Subject: delivery robot for our campuses

Hello,

We deliver meals on university campuses. We need a small self-driving pavement robot with a cargo box and a lid that opens by itself. We run the robots and pay for every repair, so a wheel with its drive must be changeable at the kerb in 15 minutes with hand tools. We want 250 a year at about €5,000 each, tooling spread over two years.

It carries 11 kg for 10 hours on one charge, from our 36 V lithium chargers. Orders are a 280 mm pizza box kept flat above the rest, or a 230 mm box flat on the bottom, or three cups with 90 mm rims. Allow at least 17 litres.

The paths are shared and narrow: at most 500 mm wide and 550 mm long, able to turn round on a 0.9 m path. It should do about 7 km/h, climb ramps of 1 in 12 and cross kerb edges of 20 mm. It must stay put on such a ramp, with power or without. Two people lift it into a van, so 25 kg empty at most. Drivers must see a light at least 1.3 m up, over parked cars.

The lid opens within 5 seconds, locks between stops, and must not press a trapped finger with more than 150 N. Our staff need to open it with a key when the battery is dead. Passers-by need a stop button. The robot works in rain, has to see all round, and should show people that it has noticed them.

Your workshop, as we understand it, does machining, welding, sheet metal, 3D printing and electronics assembly. Your suppliers cover castings, forgings, extrusions, composites, plastics, rubber, foam, springs and surface treatment.

Regards,
Fleet operations

# The design

## What the pavement asks

The pieces add up to about 23.5 kg, and with the leads I allow 24 kg empty. Laden that is 35 kg, or 343 N: 86 N a wheel.

- **Ramp of 1 in 12:** 343/12 = 29 N, or 0.68 N m a wheel on a 95 mm radius.
- **Kerb edge of 20 mm:** the wheel meets it at 38°, since cos 38° = 75/95. That takes 86 × 0.095 × sin 38° = 5.0 N m.
- **Turning on the spot:** the tyres scrub sideways. This sets the continuous torque.
- **Energy:** 60 W for 10 h is 600 Wh. The bought electronics and lights take up to 48 W of it, so only 12 W is left for losses and driving. The mean draw must be measured before the larger pack is sized.

## Turning without steering

A 0.9 m path calls for a turn on the spot. Four driven wheels do that with no steering gear to repair, at the price of scrub.

With a friction of 0.7, each tyre resists with 60 N. On a track of 408 and a wheelbase of 290, the forward part of that is 35 N, so 3.3 N m a wheel. The motors give 3.5 rated and 9 peak. At the 36 kg that the brief allows laden, a turn needs 3.4.

| Choice | Taken | Rejected, and why |
|---|---|---|
| Driven wheels | four | Two: pushing an idle laden pair up 20 mm takes 172 × tan 38° = 134 N, and the driven pair grips with 120 N |
| Wheelbase | 290 | 408, equal to the track: a turn takes 4.0 N m, over the rating, and the tyres alone span 598 |
| Drive | gearless motor in each hub | Geared motors in the chassis: gears and shafts to maintain, in the battery's space |
| Tyres | solid rubber, 190 × 42 | Air-filled: punctures at our customer's cost |
| Lid drive | pushes only | Push-pull: 7.2 N m puts 360 N on a finger 20 mm from the hinge |
| Cabin | one rotomoulded shell | Carbon laminate: hand work on every shell. Injection moulding: the inward top flange is an undercut, so the shell would be split |

## Corners that come off with two bolts

Each wheel hangs on an 8 mm aluminium arm, and one arm shape serves all four corners. The arm turns on a 12 mm shaft that crosses the chassis, and a 105 mm coil-over damper carries it. The axle rises 30 mm over 16°. At full travel the tyre clears the foot of the cabin's arch by about 6 mm.

In a laden sideways skid that nearly tips the robot, two wheels carry it, each with 172 N and 120 N of friction. The shaft is loaded hardest at its circlip groove, 11.5 mm in diameter: 6.0 N m about the fore-aft axis and 17.2 N m about the vertical. Together they make 18.2 N m, over a modulus of 149 mm³: 122 MPa. The groove's sharp corners can raise that about fourfold, to 490 MPa, against a yield above 1,000 MPa in the shaft's hardened skin.

The pivot bolt and upper damper bolt both face outward between the wheels. With them out, and the motor's coupling drawn through its slot and parted, the whole corner slides off. The cabin stays on.

## A lid that cannot pull

The actuator pushes with 400 N at a lever of at least 17.9 mm, which gives 7.2 N m. The lid, about 1.5 kg with its centre some 0.16 m from the hinge, needs about 2.4. The stroke is 36.8 mm at 10 mm/s, so it opens in 3.7 s.

The rod only rests on its nut. The lid closes by weight, and a spring starts it back from 90° with 80 N × 25 mm = 2.0 N m. Closing torque is estimated at 1.8 N m at most, or 90 N on a finger 20 mm from the hinge. So little force needs a very soft gasket.

As the lid opens, its rear edge swings down to about 9 mm from the cabin's rear wall. A thicker finger caught there would get 7.2 N m at a lever of 15 mm or less, so 480 N or more. A printed guard on the wall therefore fills the space that the edge swings round. The edge passes √(12.5² + 28²) = 30.7 mm from the hinge and the guard's face lies at 27, so 3.7 mm is left and no finger fits between. The guard's slots for the hinge arms are too shallow for one, and those for the leads too narrow. It runs on round the corners until the open lid stands over 25 mm clear of the wall, and the tail lights sit below it.

A sprung solenoid bolt locks the front edge. A keyed cable draws it when there is no power.

## Room for the order

The bin is 292 × 326 at its mouth, 215 deep and tapered by 3°: 19 litres. Four corner ledges carry the 280 mm box. A 230 mm box passes between them to the floor once the foam cup holder is lifted out.

## How the pieces are made

| Pieces | Material | Process | What it asks |
|---|---|---|---|
| Chassis tub, side plates, hinge frame, cheeks | aluminium 5052-H32 | laser, bending, welding | critical seats finished after welding |
| Arms; arm hubs | aluminium 6061-T6 | laser; turning; welded together | bush seats bored last |
| Hub shells and covers | aluminium A380 | die casting, turning | 1,000 of each a year carry the tools |
| Axles; pivot shafts | steel C45; hardened shaft steel | turning; grinding | flats take the motor's torque |
| Cabin | PA6 | rotomoulding, routing | fixings accept walls of 2.4 to 3.6 |
| Lid, wheel caps; rim, bumpers; pod | PC; PC-ABS; ABS | injection moulding | draft, thin even walls |
| Sensor covers, lid guard, ledges, mast socket | PA12 | powder printing | no tools |
| Tyres; protectors | NR; EPDM | compression moulding | simple parting |
| Bin | ABS | thermoforming | draft |
| Side skins; gaskets | PET; foam | cut and rolled; die-cut | surfaces that unroll flat |

The cost aim decides three things here: a rotomoulded cabin, printing for the low-volume sensor covers, and shared parts (one arm, one bumper, one protector).

## Power, sight and leads

The 36 V, 17.5 Ah pack holds 630 Wh. It lies low in the chassis and charges through the rear hatch. Six cameras, six rangefinders, a depth sensor and a lidar on the lid watch the surroundings, and an LED face answers people. A fibreglass mast carries the beacon, because it bends away from a branch. Motors, dampers, actuator, lock, computer and sensors are bought.

Motor leads follow the arms through grommets. One trunk rises to the cabin. The lid's leads loop through slots beside the hinge and hang in drip loops ahead of their plugs.

## Order of assembly and repair

First comes the welded chassis with its board and shafts, then the corners, battery, bumpers and cover. The fitted cabin and its electronics tray share four bolts. The lid goes on with its drive attached, and its guard is screwed on behind it. Bin and rim go in last and come out first, which opens the way to the cabin's boards. The chassis board is reached by lifting off the cabin and then the chassis cover.

## Check against the brief

| Target | Verdict |
|---|---|
| 11 kg payload | bin and drives sized for it; to be tested |
| 10 h | to be tested when new: 630 against 600 Wh on paper; **missed** later, as the 5% spare won't survive ageing. A pack worn to 80% must have started with 600/0.8 = 750 Wh, so 21 Ah, plus 10/0.8 = 12.5 Wh for each watt that keeps the brakes released; whether it fits between hatch, rear shaft and cover is to be checked |
| 36 V chargers | voltage met; the plug is still to be matched |
| 500 × 550 mm | met on the move: 454 wide, 486 long with the wheels at full travel; **missed** with the lid open, when the lidar swings out behind and makes it 603 long. I ask our customer whether 550 also binds at a stop; if so, the lidar and its pod must leave the lid, which makes it 530, and the lidar needs a fixed place with as clear a view |
| 0.9 m path | met: 0.65 m circle |
| 7 km/h | met: 200 rpm gives 7.2 |
| Ramp 1 in 12 | met: 0.68 of 3.5 N m |
| 20 mm kerb edge | torque suffices; to be tested |
| Stays put on a ramp | held by the motors with power; **missed** without, and after the stop button is pressed |
| 25 kg | to be weighed; the allowance is 24 kg. A pack of 21 Ah adds 2.87 × 3.5/17.5 = 0.6 kg, which leaves 0.4 kg for the brakes and for the cells that keep them released, at 12.5 × 2870/630 = 57 g for each watt; what these weigh beyond that must come off elsewhere |
| Light at 1.3 m | met: beacon top at 1.45 m |
| Boxes, cups, 17 litres | met: the bin is 285 mm wide at the ledges, which let 234 mm pass; the cups stand 94 mm apart; 19 litres |
| Lid in 5 s | met: 3.7 s |
| Finger force 150 N | closing: about 90 N estimated; opening: the guard leaves 3.7 mm behind the lid's rear edge, too little for a finger; both to be tested; **missed** under the hinge arms, which come down on the rim with over 150 N as the lid opens |
| Lock, key, stop button | lock and key fitted, to be tested, but the hinge frame's screws offer a way round them; the button stops the robot on the level, **missed** on a ramp, where it creeps until it has brakes |
| Sees all round, signals to people | equipment fitted; coverage to be tested |
| Rain | to be tested |
| Wheel in 15 minutes | two bolts and a plug; to be timed |
| €5,000 | not costed; served by the choices named above. Parts, labour and tools, these spread over 500 robots, must be added up before release |

**Weak spots, all to be settled before release**

- There is no friction brake. Without power, or once the stop button is pressed, relays short the windings, which gives 1.2²/3 = 0.48 N m per rad/s. On the ramp the laden robot creeps at 0.13 to 0.14 m/s, so it must not be left there. One wheel on each side needs a brake that a spring applies when power or the stop circuit drops out, each able to hold the ramp alone at the 36 kg that the brief allows laden: 353/12 × 0.095 = 2.8 N m. Room and weight have to be worked out.
- As the lid opens, the uprights of its hinge arms swing back and down onto the rim at their slots. A finger that reaches in under the half-open lid and lies across a slot would get 7.2 N m at a lever of less than 47 mm, so over 150 N. Each arm must be cut wider, to fill the space between its upright and the lid's rear edge down to 28 mm from the hinge, so that it slides round over the rim and closes on nothing. Its clearance in the rim and the guard is to be checked.
- At the front, the sensor band's screw heads stand 3 mm ahead of the resting tyres and well ahead of the bumper. A flat wall touches them first, so the front bumper must stand about 20 mm farther out.
- The hinge frame's four screws can be reached from behind, two of them once the lid's guard is unscrewed. They need heads that no common key turns.
- A box of about 250 mm can slide off the ledges. The brief names none; I ask our customer whether any is used, and if so the ledges must reach farther in.

The model that follows still lacks the brakes, the wider hinge arms, the larger pack, the farther bumper and the safer screws, and I won't release it without all five, nor before our customer has answered on the length with the lid open and on boxes of about 250 mm. Until then the lidar stays on the lid.

design.py (build123d, millimetres) builds the pieces and their assembly, and ends with product, the parts list, where each made piece names the folder of its shop programs. Its other words: bodies: what moves as one, the first standing still; joins: how the copies of a body hold; joints: a tree, each at 0 in the pose drawn; stops: copies that meet at the end of a range; loops: pins that close a linkage; rolls: how it runs on the floor; springs: their two ends; cables: drawn only; order: each copy with the way it comes from, and how far; show: about six seconds of the product at work; along: threaded on before the wire is fixed; bends: pressed aside as the other moves; carries: the load of its use; yearly: how many are made in a year; spec: the ratings, loads, sizes and flows of such a product; drives: what moves each axis; tools: tool points with their payload. Part 1 of 4:

FILE: design.py
"""Sidewalk delivery robot: a cargo cabin with a powered lid on a skid-steered chassis with four sprung hub motors.

The front is -Y, the robot's left is +X. The cabin and what is shaped to it share the cabin's origin, on the floor under its middle.
"""

import math
from functools import cache

from build123d import *


# ---- Running gear
TRACK, WHEELBASE = 408, 290
TYRE_D, TYRE_W, TYRE_SHOULDER, TREAD_NOTCHES = 190, 42, 15, 24
SIPE, SIPE_LEGS = (12, 1.6, 1), [(40, -60), (60, 60)]  # a chevron's two legs: length, width and depth; each one's angle round the shoulder, and its slant
TYRE_STRETCH, TYRE_NIP = 3, 1  # the tyre is moulded this much under the rim, and each flange squeezes its bead by this much
CORNERS = {"front right": (-1, -1), "front left": (1, -1), "rear right": (-1, 1), "rear left": (1, 1)}
PIVOT_Y, PIVOT_Z, PIVOT_D = 39, 120, 12
ARM_X, ARM_T, ARM_ROOT_R, ARM_TIP_R, ARM_EAR_R = 176, 8, 26, 20, 11
ARM_HUB_D, ARM_HUB_SPIGOT, ARM_HUB_L, BUSH_D, BUSH_FLANGE_D, BUSH_FLANGE = 24, 21, 34, 16, 20, 2
BUSH_OVERSIZE, PIVOT_SEAL = 0.03, 2.5  # bought bushes are this much over their H7 seats; the cord of the O-ring round each flange
ARM_WINDOW = (66, 44, 22)  # its middle from the pivot, its length and its width
BUMP, BUMP_STOP = 16, (16, 24)  # degrees of arm travel, of which the payload takes 2 in front and 4 behind; the buffer on the damper's rod, met at 8
DAMPER_X, DAMPER_TOP, DAMPER_FOOT = 156, (69, 162), (163, 115)  # the eyes' y and z
EYE_D, EYE_OUTSIDE, EYE_W, SPRING_SEAT, SPRING_D, SPRING_WIRE = 10, 17, 12, 18, 25, 3.5
SLEEVE_D, SLEEVE_FOOT, SLEEVE_BORE, SLEEVE_SHOULDER, SLEEVE_L = 14, 22, 6.2, 9.5, 22.5  # each eye floats 0.5 either way, so a side plate may stand 1 off its place
AXLE_Y, AXLE_Z = WHEELBASE / 2, TYRE_D / 2
ARM_FLOAT, THRUST_WASHER = 0.4, (26, PIVOT_D + 0.1, 1)  # the arm lies between its shaft's end washer and a circlip, so the chassis's width doesn't count
CIRCLIP_T, CIRCLIP_GROOVE_D, CIRCLIP_GROOVE_W = 1, 11.5, 1.1  # DIN 471 12
SHAFT_COLLAR_D, SHAFT_COLLAR_W, SHAFT_COLLAR_SCREW = 25, 8, (9, 3)  # clamped against the side plates' inner faces, with the shaft centred
PIVOT_END = ARM_X + ARM_T / 2 + BUSH_FLANGE + ARM_FLOAT / 2
PIVOT_SHOULDER = PIVOT_END - ARM_HUB_L - 2 * BUSH_FLANGE - ARM_FLOAT
PIVOT_GROOVE = PIVOT_SHOULDER - THRUST_WASHER[2] - CIRCLIP_T
SHAFT_SEAT = PIVOT_D + 0.03  # room for retaining compound

# ---- Hub motor: z runs outward from the wheel's middle plane
RIM_D, RIM_HALF, FLANGE_D, SHELL_FACE, COVER_FACE = 140, 14, 146, 19.5, -17.5
MAGNET_D, MAGNET_BORE, MAGNET_Z = 128, 114, (-11, 7)
STATOR_D, STATOR_Z, WEB_Z = 113, (-10, 6), (11.3, 13.5)
RIM_WELL_D, RIM_WELL_Z = 134, (-1, 10)  # lightens the rim under the tyre
BEARING_D, BEARING_W, BEARING_Z = 28, 8, 8  # 6001; the inner faces lie at +-BEARING_Z
SEAL_D, SEAL_BORE, SEAL_Z = 25, 17, (-21, -17)
AXLE_D, AXLE_SEAT, AXLE_FLATS, AXLE_BORE, AXLE_END, AXLE_PITCH = 12, 15, 10, 6, -40, 1.25
STATOR_HUB_Z, AXLE_KNURL = (-3, 7), 0.5  # under the stator's hub the seat has a straight knurl of this pitch (DIN 82 RAA), whose crests raise it to D15.25 and take the motor's torque
AXLE_CROSS_Z, AXLE_CROSS_SLANT = -6.5, 60  # the wires leave the bore here, through a hole as wide as it that leans so far from the axis
AXLE_SPOT_D, AXLE_SPOT_FLOOR = 8, 6  # the spot face on which that hole is started, and its floor's place along the hole
ANVIL_HOLE = 20  # in the shell's hub, under the cap: the press's anvil backs the outer bearing's inner ring and the axle through it
ARM_FACE = ARM_X + ARM_T / 2 - TRACK / 2
HUB_SCREW_R, HUB_SCREWS, DISH_R, CAP_T, CAP_SPOKES = 67, 6, 67, 2, 5
CAP_SPOKE = (22, 64, 12, 3)  # a hairpin: from and to which radius, its width, and that of its bead
HUB_THREAD = 8, 11  # tapped and drilled depth

# ---- Chassis
TUB_HALF_W, TUB_HALF_L, TUB_Z, TUB_T, TUB_BEND, TUB_LIP = 136, 190, (76, 188), 2, 2, 50
TUB_LIP_NOTCH = (180, 28, 8)  # width, depth and radius: the lips are broad only at the cabin's bolts
TUB_NOSE = (105, 114)  # the front slope runs from this y on the floor to this z on the wall
SIDE_T, COVER_T, COVER_FLANGES = 4, 1, (16, 9)  # the flanges keep the cover flat on its gasket: down at the sides, up at the ends
FLANGE_SCREW = (58, 180)  # y and z of the cap screws through the cover's side flanges
COVER_GASKET, HATCH_GASKET, GASKET_W = (3, 1.8), (6, 4), 10  # soft closed-cell foam, free and squeezed
SPACER_D, SPACER_SPIGOT, CABIN_PAD = 24, 12, (5, 4)  # the rubber pad on each spacer, free and squeezed
LEAD_SLOT = (88, 108, 38, 11)  # y, z, length and height of the slots for the motor leads
LEAD_RUN, COUPLING = ((147, 103), (96, 18)), (9.5, 36, 48)  # x and y between which a lead slants through its slot; its coupling's diameter, length and place on that run
RESISTOR_UP, RESISTOR_HOLES = 38, [(-19.85, -10.7), (19.85, 10.7)]  # the brake resistor's place up the front slope, and the holes of its 50 W housing
RESISTOR_FOOT, THERMOSTAT_TAB = 2, 1.3  # the thermostat's TO-220 tab lies on the resistor's foot
MOUNTS = [(x, y) for y in (-152, 152) for x in (-116, 116)]  # the cabin's bolts
TRUNK, TRUNK_HOLE = (92, 8), 18
BATTERY, BATTERY_Z, SKID, SKID_X = (200, 132, 76), 88, (20, 12, 1.5, 120), 60
SKID_Y, SKID_BEVEL = 175, 60  # the skids' rear ends are ramps, which lift the pack's nose off the sill
HATCH, HATCH_Z, HATCH_SCREW_Z, BATTERY_SCREWS = (264, 108), 134, 98, [(x, z) for z in (98, 150) for x in (-70, 70)]
BATTERY_PORTS, BATTERY_PORT_D = [(-30, 99), (30, 99)], 16  # the pack's button and its capped charging socket, each with a rubber collar that seals on the hatch
BUMPER_Z, BUMPER_HALF, BUMPER_R, BUMPER_BACK, BUMPER_SCREW_X, BUMPER_WELL = 152, 99, 45, 9, 114, 13
BUMPER_CAP_D, BUMPER_CAP_TURN, BUMPER_BEAD_TURN = 44, 19, 52
COVER_Z = TUB_Z[1] + COVER_GASKET[1]
HATCH_Y = TUB_HALF_L + HATCH_GASKET[1]
SIDE_FACE = TUB_HALF_W + SIDE_T
TUB_PATH = [(TUB_LIP - TUB_HALF_L, TUB_Z[1]), (-TUB_HALF_L, TUB_Z[1]), (-TUB_HALF_L, TUB_NOSE[1]), (-TUB_NOSE[0], TUB_Z[0]),
            (TUB_HALF_L, TUB_Z[0]), (TUB_HALF_L, TUB_Z[1]), (TUB_HALF_L - TUB_LIP, TUB_Z[1])]
BATTERY_DOOR = (BATTERY[0] + 4, BATTERY[2] + 3)
BUMPER_NUTS = [(a * BUMPER_SCREW_X, BUMPER_Z) for a in (-1, 1)]
HATCH_NUTS = [(a * BUMPER_SCREW_X, z) for z in (HATCH_SCREW_Z, BUMPER_Z) for a in (-1, 1)]  # standoffs, on which the hatch stops

# ---- Cabin
CABIN_W, CABIN_L, CABIN_R, CABIN_Z, LEAN, WALL, CABIN_EDGE, CABIN_CREASE = 364, 454, 92, (200, 524), 2.7, 3, 7, 4.5  # width and length at the top
CHIN_Z, CHIN_Y = 257, 224
ARCH_Z, ARCH_X, ARCH_R, ARCH_Y, ARCH_RISE = 232, 150, 50, (80, 104, 175), 0.32  # the roof rises toward the cabin's ends
HATCHWAY = (299, 333, 13)
SCREEN_RECESS, SCREEN_Z, SCREEN_DEPTH, SCREEN_DRAFT = (212, 120), 380, 26, 6
SCREEN, SCREEN_SCREWS, EYE_X, EYE_DROP, EYE_ACROSS = (196, 104, 16), [(u, v) for v in (-26, 26) for u in (-56, 56)], 51.5, -2, 33
PIXEL_Z, PIXEL_H = 14.5, 0.8  # the LEDs, behind the pane
LAMP_X, LAMP_Z, LAMP_FLOOR_Y, LAMP_FLOOR_R, LAMP_FLARE = 141, 353, -206, 14, 17
BAND_T, TOP_BAND, TOP_BAND_Z, TOP_SLOT = 2.5, (326, 60), 476, (306, 32)
LOW_BAND, LOW_BAND_Z, LOW_SLOT = (330, 54), 288, (298, 23)
BAND_DIMPLE = 3.5
FRONT_CAMERA_X, CORNER_CAMERA_TURN, DEPTH_SENSOR_X, RANGER_X, RANGER_TURN = 15, 31, -50, 69, 13.5
SKIN_T, SKIN_TOP, SKIN_FRONT, SKIN_REAR, SKIN_NOTCH = 0.5, 516, (164, 208), 214, (156, 470)
SKIRT = [(208, 258), (105, 258), (80, 231)]  # the line between skin and protector: y and z, the same ahead and behind
PROTECTOR_T = 3
SIDE_CAMERA, SIDE_CAMERA_SCREWS, CASE_SEAT = (-112, 479.5), [(-86, 503), (-137, 456)], 3
REAR_CASE, REAR_CASE_Z, REAR_CAMERA_X, REAR_RANGER_X = (156, 60, 10), 460, 38, -38
REAR_CAMERA_SUNK, REAR_RANGER_SUNK, REAR_HOLES = 13, 5, (34, 48)  # their seats lie so far behind the wall's face, in holes of these sizes
TAIL_Z, TAIL_TURN = 485, (106, 164)
DRIP_CUP, DRIP_Y, DRIP_Z, DRAIN_Y, DRAIN_D = (24, 48, 10), 189, 461, 203, 6  # a cup under each slot of the top, drained by a hose through the floor
PANEL, PANEL_Z = (130, 64), 294  # upright field for the type plate, on which the shell lies while its slots are cut
STOP_X, STOP_Z, STOP_FLOOR_Y, STOP_FLOOR_R, STOP_FLARE = -104, 400, 220, 20, 25  # the stop button's recess in the rear wall, which guards it

# ---- Rim, bin and lid
RIM, RIM_TOP, RIM_LIP, RIM_EDGE, SHELL = (358, 448, 89), 537, 541, 4, 2.5
OPENING, BIN_DEPTH, BIN_T, BIN_DRAFT, BIN_FLANGE = (292, 326, 10), 215, 2.1, 3, (314, 342)
BLEND = 1.2  # where two walls of a moulding meet in an inside corner
RIM_SCREWS, RIM_WELL = [(x, y) for y in (-190, 190) for x in (-92, 92)], 20
LEAD_X, LEAD_Y, LEAD_HOLE = 56, 190, 18  # the slots for the lid's leads, and the holes under them, which their plugs pass
LIDAR_BORE, LID_BORES = (4, 0), [(2.5, -4), (1.5, 0), (1.5, 4)]  # each lead's diameter, and its y in the grommet
GROMMET_GRIP, GROMMET_NIP = 0.9, 0.6  # a free bore as a share of its lead; the squeeze in the hole, and that of each flange on the wall
RIM_SCREW_SLOT, RIM_RIB, RIM_GASKET = (5, 7), 1.6, (349, 439, 84.5, 3)  # the slots let the cabin swell; the rib sinks 0.9 into the gasket
RIM_DIMPLES = [(a * x, y) for a in (-1, 1) for x, y in ((48, -200), (163, -85), (163, 85), (69, 207))]
PIZZA_Z, PIZZA_LEG = 462, 52
CUP_HOLDER, CUP_HOLDER_T, CUP_HOLE, CUPS = (246, 280), 20, 66, [(-82, -52), (0, -98), (82, -52)]  # 94 apart and clear of the ledges, for cups with rims of 90
LID_Z, LID_KNEE, LID_SLOPE = (539, 567), 543, 57
LINER, LINER_Z, LINER_T, LID_GASKET_T = (312, 342, 24), 545, 1.5, 6
LINER_SCREWS = [(x, y) for y in (-140, 0, 140) for x in (-132, 132)]
LID_RIBS, LID_SPAR, LID_HEEL = (-95, 0, 85), (-150, 6, 5.8, 16), 180  # the ribs' y; the spars' front end, depth there, place beside the hinge arm and depth at it; the rib on its heel
HINGE_Y, HINGE_Z, HINGE_D, HINGE_X, LID_OPEN = 209, 511, 10, 116, 90
NECK_R, NECK_POST, HUB_R = (27.5, 36.5), (-33, -22), 9  # from the hinge's axis
TONGUE_END, TONGUE_Z, TONGUE_SCREWS = -104, (38, 47), (-97, -59)  # the arm runs on forward inside the lid, which is screwed to it from below
RIM_SLOTS = [(HINGE_X, 173, ARM_T + 4, 0), (LEAD_X, 180, 7, 3)]  # x, front end, width and its radius; they are open to the rear, so the rim lifts off with the lid on
GUARD_R, GUARD_HALF, GUARD_FOOT, GUARD_SCREW_Z = 27, 145, 492, 503  # the guard's face lies so far from the hinge's axis; all of the lid stays 28 from it
GUARD_SLOTS = [(HINGE_X, ARM_T + 4, 532), (LEAD_X, 5.5, 516)]  # for the hinge arms and the lid's leads: x, width and floor
CRANK_R, CRANK_START, ACTUATOR_FOOT = 26, 55, (216, 345)  # the crank hangs this far below level when shut
FRAME_HALF, FRAME_T, FRAME_GAP, FRAME_Z, FRAME_SCREWS = 70, 2, 3, 262, [(x, z) for z in (345, 500) for x in (-48, 48)]
FRAME_NUT_L, FRAME_SLEEVE_D, FRAME_FLANGE, FRAME_PAD = 4, 8, (14, 1.5), (16, 4)  # the sleeve's flange and the free rubber pad: diameter and thickness
FRAME_SLEEVE_L = WALL + FRAME_GAP + FRAME_T - FRAME_NUT_L
SPRING_CRANK_X, SPRING_CRANK_TURN = 101, 50  # a second crank, this far behind the first, carries the lid's return spring
RETURN_X, RETURN_POST, RETURN_NECK = 79, (189, 438), 4  # the spring's plane, its post's y and z, and the necks that its hooks lie in
POST_LUG = (28, 32, 8)  # on the frame's left ear: width, length and radius
RETURN_D, RETURN_WIRE, RETURN_TURNS, RETURN_FREE = 14, 1.8, 16, 51  # 3.7 N/mm, wound with 8 N of tension; the free length is inside the hooks
CHEEK_GAP, CHEEK_T = 28, 3  # two plates tie the actuator's foot to the shaft on each side of the crank
HORN_TOP, HORN_BACK, CRANK_PIN = 533, 213, (6, 36)  # the crank's pin meets a horn on each cheek when the lid is open
LOCK_Y, LOCK_Z, LOCK_STROKE, LOCK_SCREWS, STRIKER_Z, STRIKER_SCREWS = -187, 511, 8, (14, 38), 553, (16, 30)
LOCK_BODY, LOCK_FERRULE = (5, 49), 60  # from the striker to the solenoid's two ends, and to the stop of the release cable's sheath
RELEASE_TURN, RELEASE_Z, RELEASE_HEAD = 298, 487, (13, 2)
RELEASE_D, RELEASE_L, RELEASE_CORE = 10, 20, (7, 15)  # the barrel's thread and length; the core's diameter and depth
STRIKER_FIELD, STRIKER_MOUTH, STRIKER_FUNNEL = (46, 42, 6), (6, 24, 2), (2, 35)  # on the rim: the field within its bead, the slot, and its funnel's depth and angle
POD_TOP, POD_WING, POD_WING_AT, POD_BLOCK, POD_SPINE, LIDAR_Y = 620, (32, 148), (58, 68), (104, 90), (72, -135, 590), 110
POD_WAVES = [[(-52, -14), (50, -14), (42, 26, 14), (5, 26, 20), (-22, 6, 20), (-48, 4, 6)], [(-30, -14), (42, -14), (37, 15, 10), (2, 15, 16), (-24, -1, 10)]]  # from the marker lamp
POD_WAVE_H = 0.5  # each wave stands so high on the last
POD_SCREWS, LIDAR_SCREW = [(x, y) for y in (-60, 50) for x in (-20, 20)], 27
ANTENNA_AT, ANTENNA_Z, PLINTH, PLINTH_SCREW = (24, -168), 578, (68, 60), (-22, 22)

# ---- Mast
MAST_AT, MAST_D, MAST_Z, COLLAR_D, COLLAR_H, SPIGOT_D, SPIGOT_L = (-210, 120), 10, (515, 1335), 16, 34, 12, 30  # the collar is a hexagon, so wide across its flats
SOCKET_X, SOCKET_W, SOCKET_Z, SOCKET_SET_Z, SOCKET_LEAD_Z = -228, 56, (409, 511), 493, 455
SOCKET_LEAD_HOLE, BEACON_LEAD_D, SOCKET_DRAIN = 8, 3, (-200, 4)  # the drain's x and diameter, at the socket's lowest point
SOCKET_SCREWS = [(104, 488), (134, 488), (119, 428)]
HOLDER_Z, BEACON_Z, BEACON_D = (1304, 1369), (1357, 1450), 20
FLAG_Z, FLAG_W, FLAG_T, CLIP_Z, CLIP_REACH = (967, 1374), 80, 1, (990, 1211), 13

# ---- Electronics
PCB_T, STANDOFF_H, TRAY, TRAY_T = 1.6, 6, (264, 328), 1.5
FLOOR_Z = CABIN_Z[0] + WALL
COMPUTER_AT, ROUTER_AT, FAN_AT, SPEAKER_AT, MAIN_AT = (-66, -66), (-72, 68), (22, 92), (92, 84), (62, -68)
COMPUTER_HOLES = [(x, y) for y in (-60, 60) for x in (-40, 40)]
ROUTER_HOLES = [(0, -43), (0, 43)]
FAN_HOLES = [(x, y) for y in (-25, 25) for x in (-25, 25)]
SPEAKER_HOLES = [(x, y) for y in (-21, 21) for x in (-21, 21)]
FAN_OPENING, SPEAKER_OPENING, SPEAKER_GASKET, AIR_FILTER = 56, 44, (54, 40, 6), (72, 3)
AIR_WAYS = [FAN_AT, COMPUTER_AT]  # in through the fan, across the bay, and out from under the computer
TRAY_WINDOWS = [(COMPUTER_AT, 96, 100), (MAIN_AT, 100, 110), (ROUTER_AT, 90, 68), ((0, 141), 190, 24), ((0, -145), 190, 16)]
CHASSIS_AT, CHASSIS_STANDOFF, REAR_BOARD_Z, DISPLAY_STANDOFF = (0, -32), 8, 298, 8
BOARDS = {"chassis": (244, 120), "main": (124, 110), "display": (120, 60), "rear": (120, 66)}
PLUG_H = 10
PLUGS = {  # where the leads are plugged in, from each board's middle
    "chassis": {"battery": (-18, 48), "trunk": (TRUNK[0] - CHASSIS_AT[0], TRUNK[1] - CHASSIS_AT[1]), "resistor": (26, -52), "thermal switch": (-18, -53),
                "front right": (-82, -38), "front left": (82, -38), "rear right": (-82, 12), "rear left": (82, 12)},
    "main": {"trunk": (48, 0), "computer": (-50, 14), "rear": (10, 46), "router": (-18, 47), "fan": (-38, 47), "speaker": (38, 47),
             "display": (-20, -47), "right lamp": (-42, -47), "rangefinders": (8, -47), "left lamp": (38, -47)},
    "display": {"main": (-30, -21), "screen": (36, 0)},
    "rear": {"main": (8, -25), "lock": (36, -26), "stop": (-40, -26), "actuator": (-36, 26), "rangefinder": (-10, 26), "left marker": (42, 27), "right marker": (32, 27),
             "left tail": (22, 27), "right tail": (12, 27), "beacon": (-22, -27)},
}
BATTERY_SOCKET_X = PLUGS["chassis"]["battery"][0]
LTE_AT = (20, 400)  # y and z on the side walls


def board_holes(name):
    """A board's mounting holes, 4 in from its edges; the long chassis board has two more in its middle."""
    w, h = BOARDS[name]
    return [(a * (w / 2 - 4), b * (h / 2 - 4)) for b in (-1, 1) for a in ((-1, 0, 1) if name == "chassis" else (-1, 1))]


def shifted(points, by):
    return [(x + by[0], y + by[1]) for x, y in points]


TRAY_STANDOFFS = [*shifted(COMPUTER_HOLES, COMPUTER_AT), *shifted(ROUTER_HOLES, ROUTER_AT), *shifted(SPEAKER_HOLES, SPEAKER_AT),
                  *shifted(board_holes("main"), MAIN_AT), *shifted(FAN_HOLES, FAN_AT)]
CHASSIS_STANDOFFS = shifted(board_holes("chassis"), CHASSIS_AT)
CLINCH_HOLE, STANDOFF_HOLE, BIG_STANDOFF_HOLE = {3: 4.2, 5: 6.4, 6: 8.7}, 4.2, 7.1  # standoffs: M3; M4 and M5
CLEAR = {3: 3.4, 4: 4.5, 5: 5.5, 6: 6.6}  # ISO 273 clearance holes
PILOT = {2.2: 1.7, 2.9: 2.3, 3.5: 2.8}  # for thread-forming screws
BASE, TOP = (Align.CENTER, Align.CENTER, Align.MIN), (Align.CENTER, Align.CENTER, Align.MAX)
SLOPE = math.tan(math.radians(LEAN))


# ======== Places

def facing(x, y, z, way=(0, 0, 1), across=None):
    """A place whose z axis points along way."""
    return Location(Plane((x, y, z), x_dir=across or ((0, 1, 0) if abs(way[0]) > 0.9 else (1, 0, 0)), z_dir=way))


DOWN = (0, 0, -1)


def on_wall(turn, z, along=None, lift=0):
    """A place on the cabin's outside with z along its normal. turn: 0 front, 90 left, 180 rear, 270 right; along: x or y on a flat wall."""
    hx, hy = round(math.sin(math.radians(turn)), 9), round(-math.cos(math.radians(turn)), 9)
    normal = Vector(hx, hy, SLOPE * (abs(hx) + abs(hy))).normalized()
    axis_z = z - CABIN_R * normal.Z
    grow = (CABIN_Z[1] - axis_z) * SLOPE - CABIN_R / math.cos(math.radians(LEAN))
    x = math.copysign(CABIN_W / 2 + grow, hx) if hx else along or 0
    y = math.copysign(CABIN_L / 2 + grow, hy) if hy else along or 0
    return Location(Plane(Vector(x, y, axis_z) + normal * (CABIN_R + lift), x_dir=(-hy, hx, 0), z_dir=normal))


def inside_wall(turn, z, along=None):
    """The same place on the wall's inner face, looking into the cabin."""
    return on_wall(turn, z, along, -WALL) * Rot(180, 0, 0)


def in_bin(turn, z, along, lift=0):
    """A place on the bin's inner wall, with z pointing out through it."""
    hx, hy = round(math.sin(math.radians(turn))), round(-math.cos(math.radians(turn)))
    slope = math.tan(math.radians(BIN_DRAFT))
    drop, normal = (CABIN_Z[1] - z) * slope, Vector(hx, hy, -slope).normalized()
    spot = Vector(hx * (OPENING[0] / 2 - drop) if hx else along, hy * (OPENING[1] / 2 - drop) if hy else along, z)
    return Location(Plane(spot + normal * lift, x_dir=(-hy, hx, 0), z_dir=normal))


def turned_about(point, centre, degrees):
    c, s = math.cos(math.radians(degrees)), math.sin(math.radians(degrees))
    u, v = point[0] - centre[0], point[1] - centre[1]
    return centre[0] + u * c - v * s, centre[1] + u * s + v * c


def heading(a, b):
    return math.degrees(math.atan2(b[1] - a[1], b[0] - a[0]))


def damper_foot(swing):
    return turned_about(DAMPER_FOOT, (PIVOT_Y, PIVOT_Z), swing)


def crank_tip(lid):
    return turned_about((HINGE_Y - CRANK_R, HINGE_Z), (HINGE_Y, HINGE_Z), CRANK_START - lid)


DAMPER_L = math.dist(DAMPER_TOP, DAMPER_FOOT)
DAMPER_STROKE = [math.dist(DAMPER_TOP, damper_foot(swing)) - DAMPER_L for swing in (BUMP, 0)]
ACTUATOR_L = math.dist(ACTUATOR_FOOT, crank_tip(0))
ACTUATOR_STROKE = math.dist(ACTUATOR_FOOT, crank_tip(LID_OPEN)) - ACTUATOR_L
ACTUATOR_WAY = Vector(0, *crank_tip(0)).sub(Vector(0, *ACTUATOR_FOOT)).normalized()
ACTUATOR = facing(0, *ACTUATOR_FOOT, tuple(ACTUATOR_WAY))

WHEELS = [facing(a * TRACK / 2, b * AXLE_Y, AXLE_Z, (a, 0, 0), (0, -b, 0)) for a, b in CORNERS.values()]
DAMPERS = [facing(a * DAMPER_X, b * DAMPER_TOP[0], DAMPER_TOP[1], (0, b * (DAMPER_FOOT[0] - DAMPER_TOP[0]), DAMPER_FOOT[1] - DAMPER_TOP[1]), (1, 0, 0))
           for a, b in CORNERS.values()]
BUMPERS = [facing(0, -TUB_HALF_L, BUMPER_Z, (0, -1, 0)), facing(0, HATCH_Y + TUB_T, BUMPER_Z, (0, 1, 0), (-1, 0, 0))]
AXLE_CROSS = Pos(0, 0, AXLE_CROSS_Z) * Rot(-AXLE_CROSS_SLANT, 0, 0)
LEAD_RUNS = [[Vector(a * x, b * y, LEAD_SLOT[1]) for x, y in LEAD_RUN] for a, b in CORNERS.values()]
COUPLINGS = [Location(Plane(start, z_dir=end - start)) * Pos(0, 0, COUPLING[2]) for start, end in LEAD_RUNS]
RESISTOR = facing(0, -TUB_NOSE[0], TUB_Z[0], (0, TUB_NOSE[1] - TUB_Z[0], TUB_HALF_L - TUB_NOSE[0])) * Pos(0, -RESISTOR_UP, TUB_T)
THERMOSTAT, THERMOSTAT_LEAD = RESISTOR * Pos(*RESISTOR_HOLES[0], RESISTOR_FOOT), facing(0, -21.5, 2.5, (0, -1, 0))
DRIP_CUPS = [Pos(x, b * DRIP_Y, DRIP_Z) * Rot(0, 0, turn) for x, b, turn in ((-HINGE_X, 1, 180), (HINGE_X, 1, 0), (0, -1, 0))]
DRAINS = [(cup.position.X, math.copysign(DRAIN_Y, cup.position.Y)) for cup in DRIP_CUPS]
SCREEN_FLOOR = on_wall(0, SCREEN_Z, 0, -SCREEN_DEPTH)
DISPLAY_BOARD = SCREEN_FLOOR * Pos(0, 0, -WALL - DISPLAY_STANDOFF) * Rot(0, 180, 0)
LAMPS = [facing(x, LAMP_FLOOR_Y, LAMP_Z, (0, -1, 0)) for x in (-LAMP_X, LAMP_X)]
STOP_BUTTON = facing(STOP_X, STOP_FLOOR_Y, STOP_Z, (0, 1, 0))
SIDE_CASES = [on_wall(turn, SIDE_CAMERA[1], SIDE_CAMERA[0]) for turn in (270, 90)]
REAR_WALL = on_wall(180, REAR_CASE_Z)
FRONT_CAMERAS = [on_wall(0, TOP_BAND_Z, FRONT_CAMERA_X, -5), *(on_wall(turn, TOP_BAND_Z, lift=-11) for turn in (-CORNER_CAMERA_TURN, CORNER_CAMERA_TURN))]
CAMERAS = [*FRONT_CAMERAS, *(place * Pos(0, 0, 7) for place in SIDE_CASES), on_wall(180, REAR_CASE_Z, REAR_CAMERA_X, -REAR_CAMERA_SUNK)]
FRONT_RANGERS = [on_wall(-RANGER_TURN, LOW_BAND_Z, lift=-7), *(on_wall(0, LOW_BAND_Z, x, -7) for x in (-RANGER_X, 0, RANGER_X)), on_wall(RANGER_TURN, LOW_BAND_Z, lift=-7)]
RANGERS = [*FRONT_RANGERS, on_wall(180, REAR_CASE_Z, REAR_RANGER_X, -REAR_RANGER_SUNK) * Rot(0, 0, 90)]
DEPTH_SENSOR = on_wall(0, TOP_BAND_Z - 3, DEPTH_SENSOR_X, -5)
CAMERA_HOLES, RANGER_HOLES, DEPTH_HOLES = [(0, -11), (0, 11)], [(-18.5, 0), (18.5, 0)], [(-43, 0), (43, 0)]
TOP_BAND_SCREWS = [on_wall(turn, TOP_BAND_Z + dz) for turn in (-CORNER_CAMERA_TURN, CORNER_CAMERA_TURN) for dz in (-22, 22)]
TOP_BAND_DIMPLE = on_wall(0, TOP_BAND_Z - 20)
LOW_BAND_SCREWS = [on_wall(0, LOW_BAND_Z + dz, side * x) for x, dz in ((35, 17.5), (95, -17.5)) for side in (-1, 1)]
LOW_BAND_DIMPLES = [place for side in (-1, 1) for place in (on_wall(0, LOW_BAND_Z, side * RANGER_X / 2), on_wall(side * 31, LOW_BAND_Z + 10))]
SIDE_CASE_SCREWS = [on_wall(turn, z, y) for turn in (270, 90) for y, z in SIDE_CAMERA_SCREWS]
REAR_CASE_SCREWS = [on_wall(180, REAR_CASE_Z, x) for x in (-71, 71)]
GUARD_SCREWS = [on_wall(180, GUARD_SCREW_Z, x) for x in (-80, 0, 80)]
COVER_SCREWS = [(place, BAND_T) for place in TOP_BAND_SCREWS + LOW_BAND_SCREWS] + [(place, CASE_SEAT) for place in SIDE_CASE_SCREWS] + [(place, BAND_T) for place in REAR_CASE_SCREWS] + [(place, CASE_SEAT) for place in GUARD_SCREWS]
LOCK, RELEASE = Pos(0, LOCK_Y, LOCK_Z) * Rot(0, 0, 180), on_wall(RELEASE_TURN, RELEASE_Z)
TAIL_LEADS = [on_wall(turn, TAIL_Z) for turn in (135, 225)]
SOCKET_LEAD = on_wall(270, SOCKET_LEAD_Z, MAST_AT[1])
FRAME = on_wall(180, FRAME_Z, 0, -WALL - FRAME_GAP)  # the hinge frame's web stands on four feet on the rear wall; its ears point to -z
PIZZA_SCREWS = [in_bin(turn, PIZZA_Z - 7, along, BIN_T) for a, b in ((1, 1), (-1, 1), (-1, -1), (1, -1))
                for turn, along in ((180 - 90 * a, b * (OPENING[1] / 2 - 42)), (90 + 90 * b, a * (OPENING[0] / 2 - 42)))]


def on_frame(x, y, z):
    """A point of the product in the hinge frame's own coordinates."""
    return Plane(FRAME).to_local_coords(Vector(x, y, z))


FRAME_SHAFT = on_frame(0, HINGE_Y, HINGE_Z)
FRAME_TOP, FRAME_EAR = FRAME_SHAFT.Y + 4, HUB_R - FRAME_SHAFT.Z
FRAME_NUTS = [tuple(on_frame(*on_wall(180, z, x, -WALL).position))[:2] for x, z in FRAME_SCREWS]
FRAME_WINDOWS = [*((tuple(on_frame(*place.position))[:2], 28, high) for place, high in ((CAMERAS[5], 36), (RANGERS[5], 50))),
                 *(((x, 128), 34, 56) for x in (-41, 41)), ((0, REAR_BOARD_Z - FRAME_Z), 92, 46)]
FRAME_STANDOFFS = shifted(board_holes("rear"), (0, REAR_BOARD_Z - FRAME_Z))
FRAME_FOOT = on_frame(0, *ACTUATOR_FOOT)
FRAME_POST = facing(*on_frame(FRAME_HALF, *RETURN_POST), (-1, 0, 0))
RETURN_ENDS = [Vector(RETURN_X, *end) for end in (RETURN_POST, crank_tip(-SPRING_CRANK_TURN))]
REAR_BOARD = FRAME * Pos(0, REAR_BOARD_Z - FRAME_Z, -STANDOFF_H) * Rot(0, 180, 0)
MAIN_BOARD = Pos(*MAIN_AT, FLOOR_Z + STANDOFF_H)
CHASSIS_BOARD = Pos(*CHASSIS_AT, TUB_Z[0] + CHASSIS_STANDOFF)
MARKERS = [facing(side * (POD_WING_AT[0] + POD_WING[0] / 2 - 11 * math.tan(math.radians(7))), POD_WING_AT[1], LID_Z[1] + 11,
                  (side, 0, math.tan(math.radians(7)))) for side in (-1, 1)]
SCREEN_LEAD, MARKER_HOLE = (-75, 0), 5.5

# Round holes in the cabin's wall: place, looking outward, and diameter
CABIN_HOLES = [
    *((place, 4) for place, _ in COVER_SCREWS),
    *((Pos(x, y, CABIN_Z[1]), 5) for x, y in RIM_SCREWS),
    *((Pos(-x, LOCK_Y, CABIN_Z[1]), CLEAR[3]) for x in LOCK_SCREWS),
    (RELEASE, RELEASE_D + 0.2),
    *((Pos(x, LEAD_Y, CABIN_Z[1]), LEAD_HOLE) for x in (-LEAD_X, LEAD_X)),
    *((facing(x, y, CABIN_Z[0], DOWN), DRAIN_D) for x, y in DRAINS),
    *((facing(x, y, CABIN_Z[0], DOWN), SPACER_SPIGOT + 1) for x, y in MOUNTS),
    (facing(*TRUNK, CABIN_Z[0], DOWN), TRUNK_HOLE),
    *((SCREEN_FLOOR * Pos(*spot), CLEAR[3]) for spot in SCREEN_SCREWS),
    (SCREEN_FLOOR * Pos(*SCREEN_LEAD), 12),
    *((place, 10.5) for place in LAMPS),
    *((place, 12) for place in SIDE_CASES),
    *((on_wall(180, REAR_CASE_Z, x), d) for x, d in zip((REAR_CAMERA_X, REAR_RANGER_X), REAR_HOLES)),
    *((on_wall(180, z, x), FRAME_SLEEVE_D + 0.2) for x, z in FRAME_SCREWS),
    *((on_wall(270, z, y), 3.9) for y, z in SOCKET_SCREWS),
    (SOCKET_LEAD, SOCKET_LEAD_HOLE),
    *((place, 6) for place in TAIL_LEADS),
    (STOP_BUTTON, 16.5),
]
# Openings in the top flange for the hinge arms, the crank and the striker: x, y, width, length
CABIN_NOTCHES = [*((x, 180, 12, 52) for x in (-HINGE_X, HINGE_X)), (0, 185, 42, 62), (0, LOCK_Y, 8, 26)]


# ======== Features

def lathe_form(*points, mode=Mode.ADD):
    """Revolves the outline (radius, z) about Z. A third number rounds that corner."""
    with BuildSketch(Plane.XZ) as section:
        add(rounded_polygon(*points))
    revolve(section.sketch, Axis.Z, mode=mode)


def rounded_polygon(*points):
    """A face through the points (x, y); a third number rounds that corner."""
    with BuildSketch() as shape:
        flat = [p[:2] for p in points]
        area = sum(a[0] * b[1] - a[1] * b[0] for a, b in zip(flat, flat[1:] + flat[:1]))
        Polygon(*(flat if area > 0 else flat[::-1]), align=None)
        for x, y, radius in (p for p in points if len(p) == 3):
            fillet(shape.vertices().sort_by_distance((x, y, 0))[0], radius)
    return shape.sketch


def ring(outer, bore, z0, z1, mode=Mode.ADD):
    lathe_form((bore / 2, z0), (outer / 2, z0), (outer / 2, z1), (bore / 2, z1), mode=mode)


def peg(places, d, z0, z1, mode=Mode.ADD, draft=0):
    """A cylinder of diameter d from z0 to z1 at each place; with draft it narrows from z0 on."""
    end = d / 2 - abs(z1 - z0) * math.tan(math.radians(draft))
    with Locations(*places):
        with Locations(Pos(0, 0, z0) * Rot(0 if z1 > z0 else 180, 0, 0)):
            if draft:
                Cone(d / 2, end, abs(z1 - z0), align=BASE, mode=mode)
            else:
                Cylinder(d / 2, abs(z1 - z0), align=BASE, mode=mode)


def bore(places, d, z0, z1, draft=0):
    peg(places, d, z0, z1, Mode.SUBTRACT, draft)


def pad(places, w, h, r, z0, z1, mode=Mode.ADD, draft=0):
    """A block w x h with corners of radius r from z0 to z1 at each place; with draft it narrows from z0 on."""
    if draft < 0:
        grow = abs(z1 - z0) * math.tan(math.radians(-draft))
        w, h, r, z0, z1, draft = w + 2 * grow, h + 2 * grow, r and r + grow, z1, z0, -draft
    with BuildPart(mode=Mode.PRIVATE) as block:
        with BuildSketch(Plane((0, 0, z0), x_dir=(1, 0, 0), z_dir=(0, 0, z1 - z0))):
            RectangleRounded(w, h, r) if r else Rectangle(w, h)
        extrude(amount=abs(z1 - z0), taper=draft)
    with Locations(*places):
        add(block.part, mode=mode)


def pocket(places, w, h, r, z0, z1, draft=0):
    pad(places, w, h, r, z0, z1, Mode.SUBTRACT, draft)


def hexagon(across, z0, z1, mode=Mode.ADD):
    with BuildSketch(Plane.XY.offset(z0)) as section:
        RegularPolygon(across / 2, 6, major_radius=False)
    extrude(section.sketch, amount=z1 - z0, mode=mode)


def spots(place, points):
    return [place * Pos(*point) for point in points]


def bent_strip(path, thickness, radius):
    """The section of a bent sheet whose outer face follows the path, which turns to the left."""
    with BuildSketch() as section:
        with BuildLine():
            FilletPolyline(*path, radius=radius + thickness)
            offset(amount=thickness, side=Side.LEFT)
        make_face()
    return section.sketch


def upright_edges(body):
    return body.edges().filter_by(lambda edge: abs((edge % 0.5).Z) > 0.9)


def sharp_edges(part):
    """The edges at which two faces meet at an angle."""
    faces_at = {}
    for face in part.faces():
        for edge in face.edges():
            faces_at.setdefault(edge, []).append(face)
    return ShapeList(e for e, f in faces_at.items() if len(f) == 2 and f[0].normal_at(e @ 0.5).get_angle(f[1].normal_at(e @ 0.5)) > 3)


O = [Pos()]


# ======== Standard parts

@cache
def button_screw(d, length):
    """ISO 7380."""
    head, high, key = {3: (5.7, 1.65, 2), 4: (7.6, 2.2, 2.5), 5: (9.5, 2.75, 3), 6: (10.5, 3.3, 4)}[d]
    with BuildPart() as screw:
        lathe_form((0, -length), (0.38 * d, -length), (d / 2, 0.12 * d - length), (d / 2, 0), (head / 2, 0), (head / 2, 0.15 * high),
                   (0.45 * head, 0.4 * high), (0.21 * head, high), (0, high))
        hexagon(key, 0.35 * high, high, Mode.SUBTRACT)
    return screw.part


@cache
def cap_screw(d, length):
    """ISO 4762."""
    head, key = {3: (5.5, 2.5), 5: (8.5, 4)}[d]
    with BuildPart() as screw:
        lathe_form((0, -length), (0.38 * d, -length), (d / 2, 0.12 * d - length), (d / 2, 0), (head / 2, 0), (head / 2, 0.9 * d), (head / 2 - 0.08 * d, d), (0, d))
        hexagon(key, 0.45 * d, d, Mode.SUBTRACT)
    return screw.part


@cache
def tapping_screw(d, length):
    """Pan head thread-forming screw."""
    head, high = 1.9 * d, 0.83 * d
    with BuildPart() as screw:
        lathe_form((0, -length), (0.1 * d, -length), (d / 2, 0.8 * d - length), (d / 2, 0), (head / 2, 0), (head / 2, 0.57 * high), (0.33 * head, high), (0, high))
        pocket([Pos(), Rot(0, 0, 90)], 0.9 * d, 0.2 * d, 0, high / 2, high)
    return screw.part


@cache
def nut(d, across, high):
    with BuildPart() as part:
        hexagon(across, 0, high)
        bore(O, d, 0, high)
    return part.part


@cache
def washer(outer, hole, thick):
    with BuildPart() as part:
        ring(outer, hole, 0, thick)
    return part.part


@cache
def insert(d, length):
    """Brass heat-set insert."""
    with BuildPart() as part:
        ring(d + 1, d, -length, 0)
    return part.part


@cache
def clinch_nut(d):
    body, high = {3: (6.3, 1.5), 5: (8.7, 2), 6: (11, 4)}[d]
    with BuildPart() as part:
        lathe_form((d / 2, -0.9), (CLINCH_HOLE[d] / 2, -0.9), (CLINCH_HOLE[d] / 2, 0), (body / 2, 0), (body / 2, high), (d / 2, high))
    return part.part


@cache
def flanged_bush(shaft, outer, length, flange_d, flange):
    """The flange lies above z = 0."""
    outer += BUSH_OVERSIZE
    with BuildPart() as part:
        lathe_form((shaft / 2 + 0.03, -length), (outer / 2 - 0.3, -length), (outer / 2, 0.5 - length), (outer / 2, 0), (flange_d / 2, 0), (flange_d / 2, flange), (shaft / 2 + 0.03, flange))
    return part.part


@cache
def e_clip(groove, outer, thick):
    """DIN 6799."""
    with BuildPart() as part:
        ring(outer, groove, 0, thick)
        pocket([Pos(outer / 2, 0)], outer, 0.85 * groove, 0, 0, thick)
    return part.part


def clevis_pin(grip):
    """6 mm pin with a head, and a groove for a DIN 6799 4 clip."""
    with BuildPart() as part:
        lathe_form((0, 2), (5, 2), (5, 0), (2.97, 0), (2.97, -grip), (2, -grip), (2, -grip - 0.75), (2.97, -grip - 0.75), (2.97, -grip - 2), (2.5, -grip - 2.5), (0, -grip - 2.5))
    return part.part


def make_pivot_bolt():
    with BuildPart() as bolt:  # ISO 4017 M6x16
        hexagon(10, 0, 4)
        lathe_form((0, -16), (2.4, -16), (3, -15.4), (3, 0), (0, 0))
    return bolt.part


@cache
def dowel_pin(d, length):
    """ISO 8734."""
    with BuildPart() as pin:
        lathe_form((0, 0), (d / 2 - 0.4, 0), (d / 2, 0.4), (d / 2, length - 0.4), (d / 2 - 0.4, length), (0, length))
    return pin.part


def make_pivot_seal():
    with BuildPart() as seal:
        Torus((BUSH_FLANGE_D + PIVOT_SEAL) / 2, PIVOT_SEAL / 2)
    return seal.part


def make_pivot_circlip():
    with BuildPart() as clip:  # DIN 471 12
        peg([Pos(0, -0.4)], 14.3, 0, CIRCLIP_T)
        pad([Pos(0, 6.5)], 8, 5, 1.6, 0, CIRCLIP_T)
        bore(O, CIRCLIP_GROOVE_D, 0, CIRCLIP_T)
        pocket([Pos(0, 7)], 1, 6, 0, 0, CIRCLIP_T)
        bore([Pos(x, 7.2) for x in (-2.2, 2.2)], 1.7, 0, CIRCLIP_T)
    return clip.part


COLLAR_SCREW = facing(*SHAFT_COLLAR_SCREW, 0, (0, 1, 0))


def make_shaft_collar():
    half = SHAFT_COLLAR_W / 2
    with BuildPart() as collar:
        ring(SHAFT_COLLAR_D, PIVOT_D, -half, half)
        pocket([Pos(SHAFT_COLLAR_SCREW[0], 0)], 10, 1.2, 0, -half, half)
        bore([COLLAR_SCREW], 6, 0, 10)
        bore([COLLAR_SCREW], CLEAR[3], 0, -SHAFT_COLLAR_SCREW[1])
        bore([COLLAR_SCREW], 3, 0, -SHAFT_COLLAR_D)
    return collar.part


def make_mast_set_screw():
    with BuildPart() as screw:  # ISO 4026 M4x12
        lathe_form((0, -12), (1.55, -12), (2, -11.5), (2, 0), (0, 0))
        hexagon(2, -2, 0, Mode.SUBTRACT)
    return screw.part


def make_display_standoff():
    with BuildPart() as part:
        hexagon(5.5, 0, DISPLAY_STANDOFF)
        peg(O, 3, 0, -8)
        bore(O, 3, 2, DISPLAY_STANDOFF)
    return part.part


def make_lead_grommet():
    with BuildPart() as part:
        length, high = LEAD_SLOT[2:]
        for grow, z0, z1 in ((0, 0, SIDE_T), (4, -1, 0), (4, SIDE_T, SIDE_T + 1)):
            with BuildSketch(Plane.XY.offset(z0)):
                SlotOverall(length + grow, high + grow)
                SlotOverall(length - 3, high - 3, mode=Mode.SUBTRACT)
            extrude(amount=z1 - z0)
        with BuildSketch(Plane.XY.offset(SIDE_T / 2)):  # its membrane, as the slanting lead stretches it
            SlotOverall(length - 2, high - 2)
            SlotOverall(12, 5, mode=Mode.SUBTRACT)
        extrude(amount=0.4, both=True)
    return part.part


def make_motor_coupling():
    """Plug and socket, mated. It is drawn out through the grommet's slot to be parted, and the plug passes the axle's nut and the arm."""
    r, half = COUPLING[0] / 2, COUPLING[1] / 2
    end = [(r - 0.4, 0.3), (r, 0.3), (r, half - 6), (3.2, half), (2.5, half)]
    with BuildPart() as coupling:
        lathe_form(*end, *((radius, -z) for radius, z in end[::-1]))
    return coupling.part


def make_brake_resistor():
    with BuildPart() as resistor:
        pad(O, 50, 29, 2, 0, RESISTOR_FOOT)
        pad([facing(0, 0, 7.5, (1, 0, 0))], 15, 15, 3, -25, 25)
        peg([facing(0, 0, 8, (1, 0, 0))], 2.5, -35, 35)
        bore(spots(Pos(), RESISTOR_HOLES), 3.2, 0, RESISTOR_FOOT)
    return resistor.part


def make_thermostat():
    with BuildPart() as thermostat:
        pad([Pos(0, -6.9)], 10.2, 19.2, 0, 0, THERMOSTAT_TAB)
        pad([Pos(0, -10.5)], 10.2, 12, 0, 0, 4.5)
        pad([THERMOSTAT_LEAD], 8, 3.4, 1.5, 0, -6)  # the sleeve over its two pins
        bore(O, 3.7, 0, THERMOSTAT_TAB)
    return thermostat.part


def sealing_grommet(hole, wall, leads):
    """Each lead (diameter, y) is gripped in a bore of its own."""
    with BuildPart() as part:
        r, barb, near, far = (hole + GROMMET_NIP) / 2, 0.6 * hole, -GROMMET_NIP, GROMMET_NIP - wall
        lathe_form((0, 1.5), (r + 2, 1.5), (r + 2, near), (r, near), (r, far), (barb, far), (barb - 1, -wall - 1.5), (0, -wall - 1.5))
        for d, y in leads:
            bore([Pos(0, y)], GROMMET_GRIP * d, 1.5, -wall - 1.5)
    return part.part


def make_trunk_grommet():
    with BuildPart() as part:
        r, top, end = TRUNK_HOLE / 2, CABIN_Z[0] - COVER_Z, FLOOR_Z + TRAY_T + 1 - COVER_Z  # its collar lines the holes in the cabin's floor and the tray
        lathe_form((r - 2, -2), (r + 3, -2), (r + 3, 0), (r, 0), (r, COVER_T), (r + 3, COVER_T), (r + 3, top), (r - 0.2, top), (r - 0.2, end), (r - 2, end))
    return part.part


# ======== Chassis

FRONT_NUTS = [facing(x, -TUB_HALF_L, z, (0, -1, 0)) for x, z in BUMPER_NUTS]
REAR_NUTS = [facing(x, TUB_HALF_L, z, (0, 1, 0)) for x, z in HATCH_NUTS]


def make_chassis_tub():
    with BuildPart() as tub:
        with BuildSketch(Plane.YZ):
            add(bent_strip(TUB_PATH, TUB_T, TUB_BEND))
        extrude(amount=TUB_HALF_W, both=True)
        w, depth, r = TUB_LIP_NOTCH
        pocket([Pos(0, *end) for end in (TUB_PATH[0], TUB_PATH[-1])], w, 2 * depth, r, 0, -TUB_T)
        bore([Pos(x, y, TUB_Z[1]) for x, y in MOUNTS], CLINCH_HOLE[6], 0, -TUB_T)
        bore([Pos(x, y, TUB_Z[0]) for x, y in CHASSIS_STANDOFFS], STANDOFF_HOLE, 0, TUB_T)
        bore(FRONT_NUTS, CLINCH_HOLE[5], 0, -TUB_T)
        bore(spots(RESISTOR, RESISTOR_HOLES), CLINCH_HOLE[3], 1, -TUB_T - 1)
        bore(REAR_NUTS, BIG_STANDOFF_HOLE, 0, -TUB_T)
        pocket([facing(0, TUB_HALF_L, BATTERY_Z + BATTERY[2] / 2 + 0.5, (0, 1, 0))], *BATTERY_DOOR, 4, 0, -TUB_T)
    return tub.part

def make_side_plate():
    """x is the robot's y, and y its height."""
    with BuildPart() as plate:
        with BuildSketch():
            add(rounded_polygon(*((y, z, TUB_BEND + TUB_T) for y, z in TUB_PATH[1:-1])))
            with Locations(*((b * LEAD_SLOT[0], LEAD_SLOT[1]) for b in (-1, 1))):
                SlotOverall(*LEAD_SLOT[2:], mode=Mode.SUBTRACT)
        extrude(amount=SIDE_T)
        bore([Pos(b * PIVOT_Y, PIVOT_Z) for b in (-1, 1)], SHAFT_SEAT, 0, SIDE_T)
        bore([Pos(b * DAMPER_TOP[0], DAMPER_TOP[1]) for b in (-1, 1)], CLINCH_HOLE[6], 0, SIDE_T)
        bore([Pos(b * FLANGE_SCREW[0], FLANGE_SCREW[1]) for b in (-1, 1)], 5, 0, SIDE_T)  # M5
    return plate.part


def make_battery_skid():
    w, h, wall, length = SKID
    with BuildPart() as skid:
        pad(O, w, h, 2 * wall, -h, length)
        pocket(O, w - 2 * wall, h - 2 * wall, wall, -h, length)
        split(bisect_by=Plane(Rot(SKID_BEVEL, 0, 0)))
    return skid.part


COVER_HALF_W, COVER_HALF_L, COVER_END = SIDE_FACE + 0.2 + COVER_T, TUB_HALF_L, 2 * (SIDE_FACE - 12)  # over the flanges; the end flanges' length
COVER_SIDE = 2 * (COVER_HALF_L - 2 * COVER_T)
COVER_ACROSS = [(COVER_HALF_W, COVER_T - COVER_FLANGES[0]), (COVER_HALF_W, COVER_T), (-COVER_HALF_W, COVER_T), (-COVER_HALF_W, COVER_T - COVER_FLANGES[0])]
COVER_ALONG = [(-COVER_HALF_L, COVER_FLANGES[1]), (-COVER_HALF_L, 0), (COVER_HALF_L, 0), (COVER_HALF_L, COVER_FLANGES[1])]
COVER_HOLES = [*((spot, SPACER_SPIGOT + 0.5) for spot in MOUNTS), (TRUNK, TRUNK_HOLE)]


def make_chassis_cover():
    with BuildPart() as cover:
        extrude(Plane.XZ * bent_strip(COVER_ACROSS, COVER_T, COVER_T), amount=COVER_SIDE / 2, both=True)
        extrude(Plane.YZ * bent_strip(COVER_ALONG, COVER_T, COVER_T), amount=COVER_END / 2, both=True)
        for spot, d in COVER_HOLES:
            bore([Pos(*spot)], d, 0, COVER_T)
        bore([facing(0, b * FLANGE_SCREW[0], FLANGE_SCREW[1] - COVER_Z, (1, 0, 0)) for b in (-1, 1)], CLEAR[5], -COVER_HALF_W, COVER_HALF_W)
    return cover.part


def make_cover_gasket():
    """A narrow frame, with a patch round each bolt."""
    half_w, half_l = SIDE_FACE - 1, TUB_HALF_L - TUB_BEND - TUB_T
    x, y = (value - GASKET_W - 2 for value in MOUNTS[-1])
    corner = [(half_w - GASKET_W, y), (x, y), (x, half_l - GASKET_W)]
    with BuildPart() as gasket:
        with BuildSketch():
            RectangleRounded(2 * half_w, 2 * half_l, 4)
            add(rounded_polygon(*((a * u, b * v, 4) for a, b in ((1, 1), (-1, 1), (-1, -1), (1, -1)) for u, v in corner[::a * b])), mode=Mode.SUBTRACT)
        extrude(amount=COVER_GASKET[0])
        bore(spots(Pos(), MOUNTS), SPACER_SPIGOT + 0.5, 0, COVER_GASKET[0])
    return gasket.part


def on_hatch(points):
    return spots(Pos(0, -HATCH_Z), points)


def make_battery_hatch():
    with BuildPart() as hatch:
        pad(O, *HATCH, 6, 0, TUB_T)
        bore(on_hatch(HATCH_NUTS + BATTERY_SCREWS), CLEAR[5], 0, TUB_T)
        bore(on_hatch(BATTERY_PORTS), BATTERY_PORT_D + 0.5, 0, TUB_T)
    return hatch.part


def make_hatch_gasket():
    with BuildPart() as gasket:
        pad(O, HATCH[0], HATCH[1], 6, 0, HATCH_GASKET[0])
        pocket([Pos(0, BATTERY_Z + BATTERY[2] / 2 - HATCH_Z)], BATTERY[0] + 2, BATTERY[2] + 2, 4, 0, HATCH_GASKET[0])
        bore(on_hatch(HATCH_NUTS), BIG_STANDOFF_HOLE + 0.4, 0, HATCH_GASKET[0])
    return gasket.part


SPACER_STEPS = [TUB_Z[1], COVER_Z + COVER_T, CABIN_Z[0] - CABIN_PAD[1], FLOOR_Z]
SPACER_LOWER, SPACER_UPPER = ([(SPACER_SPIGOT / 2 - 0.4, end), (SPACER_SPIGOT / 2, end + way * 0.4), (SPACER_SPIGOT / 2, face), (SPACER_D / 2 - 0.5, face), (SPACER_D / 2, face + way * 0.5)]
                              for end, face, way in ((*SPACER_STEPS[:2], 1), (*SPACER_STEPS[:1:-1], -1)))


def make_cabin_spacer():
    """The bolt clamps it to the tub. Its lower spigot sets the gasket's squeeze, and its upper one that of the pad, which presses a floor of 2.4 to 3.6 up against the tray."""
    with BuildPart() as spacer:
        lathe_form((CLEAR[6] / 2, SPACER_STEPS[0]), *SPACER_LOWER, *SPACER_UPPER[::-1], (CLEAR[6] / 2, SPACER_STEPS[-1]))
    return spacer.part


def make_battery():
    """Its rear face is screwed to the hatch, and two grooves ride on the skids."""
    w, length, h = BATTERY
    with BuildPart() as pack:
        pad([facing(0, 0, h / 2, (0, -1, 0))], w, h, 5, 0, length)
        pocket([Pos(a * SKID_X, -length / 2) for a in (-1, 1)], SKID[0] + 1, length, 0, 0, TUB_Z[0] + TUB_T + SKID[1] - BATTERY_Z)
        bore([facing(x, 0, z - BATTERY_Z, (0, 1, 0)) for x, z in BATTERY_SCREWS], 5, 0, -12)
        peg([facing(x, 0, z - BATTERY_Z, (0, 1, 0)) for x, z in BATTERY_PORTS], BATTERY_PORT_D, 0, TUB_T + 2)
        pad([facing(BATTERY_SOCKET_X, -length, h - 16, (0, -1, 0))], 22, 12, 3, 0, 10)  # XT60 socket
    return pack.part


@cache
def bumper_body(inset=0):
    """z points away from the chassis, y up."""
    with BuildSketch() as section:
        add(rounded_polygon((-20, -42.5), (31, -38.5, 14), (BUMPER_R + 1, 0, 30), (31, 38.5, 14), (-20, 42.5)))
        if inset:
            offset(amount=-inset)
        split(bisect_by=Plane.YZ)
    with BuildPart() as body:
        nose = Plane((-BUMPER_HALF, 0, -BUMPER_BACK), x_dir=(0, 0, 1), z_dir=(-1, 0, 0)) * section.sketch
        extrude(nose, amount=BUMPER_HALF, dir=(1, 0, 0))
        revolve(nose, Axis((-BUMPER_HALF, 0, -BUMPER_BACK), (0, -1, 0)), 90)
        mirror(about=Plane.YZ)
        split(bisect_by=Plane.XY.offset(-1 if inset > 0 else 0))
    return body.part


@cache
def bumper_skin():
    """The outside, with the bead along its nose, which runs on round the ends behind the caps."""
    with BuildPart() as skin:
        add(bumper_body())
        with BuildSketch(Plane.YZ) as bead:
            nose = BUMPER_R - BUMPER_BACK
            add(rounded_polygon((-5, nose - 2.5), (5, nose - 2.5), (3, nose + 0.5, 1.5), (-3, nose + 0.5, 1.5)))
        extrude(amount=BUMPER_HALF - 4, both=True)
        for a in (-1, 1):
            corner = Axis((a * BUMPER_HALF, 0, -BUMPER_BACK), (0, a, 0))
            revolve((Pos(a * BUMPER_HALF, 0) * bead.sketch).rotate(corner, BUMPER_BEAD_TURN), corner, 90 - BUMPER_BEAD_TURN)
        split(bisect_by=Plane.XY)
    return skin.part


BUMPER_WELLS = [Pos(a * BUMPER_SCREW_X, 0) for a in (-1, 1)]


def make_bumper():
    with BuildPart() as room:
        add(bumper_body(SHELL))
        peg(BUMPER_WELLS, BUMPER_WELL + 5, 40, 0, Mode.SUBTRACT, 1)
        fillet(sharp_edges(room.part).filter_by(lambda e: e.center().Z > 20), BLEND)
        pad([Pos(x, 0) for x in (-40, 40)], 1.7, 90, 0, 40, 14, Mode.SUBTRACT, 0.5)  # ribs
    with BuildPart() as bumper:
        add(bumper_skin())
        add(room.part, mode=Mode.SUBTRACT)
        bore(BUMPER_WELLS, BUMPER_WELL, 26, 40)  # the cap's seat
        bore(BUMPER_WELLS, BUMPER_WELL - 0.6, 26, 3, 1)
        bore(BUMPER_WELLS, CLEAR[5], 0, 3)
    return bumper.part


CAP_AXIS = Pos(BUMPER_HALF, 0, -BUMPER_BACK) * Rot(0, BUMPER_CAP_TURN, 0) * Pos(0, 0, 1)


@cache
def bumper_cap_seat():
    """The bumper under its cap, with room for the bead."""
    with BuildPart() as seat:
        add(bumper_body())
        pad([Pos(BUMPER_HALF - 13.8, 0)], 20, 10, 0, 20, BUMPER_R - BUMPER_BACK + 0.7)
    return seat.part


def make_bumper_cap():
    """A rubber pad; its stem is squeezed into the well of the bumper's screw."""
    with BuildPart() as dome:
        r = BUMPER_CAP_D / 2
        lathe_form((0, 25), (r, 25), (r, 43, 1.5), (r - 2.5, 43.6), (r - 3, 42.8), (r / 2, 46, 40), (0, 46.5))
    with BuildPart() as cap:
        add(CAP_AXIS * dome.part)
        add(bumper_cap_seat(), mode=Mode.SUBTRACT)
        peg(BUMPER_WELLS[1:], BUMPER_WELL + 0.1, 27, 34.5)
        peg(BUMPER_WELLS[1:], BUMPER_WELL + 0.1, 27, 26.3, draft=40)
        peg(BUMPER_WELLS[1:], BUMPER_WELL + 0.6, 28.5, 27, draft=10)  # barb
    return cap.part


# ======== Suspension

PIVOT_THREAD = 17, 21  # tapped and drilled depth
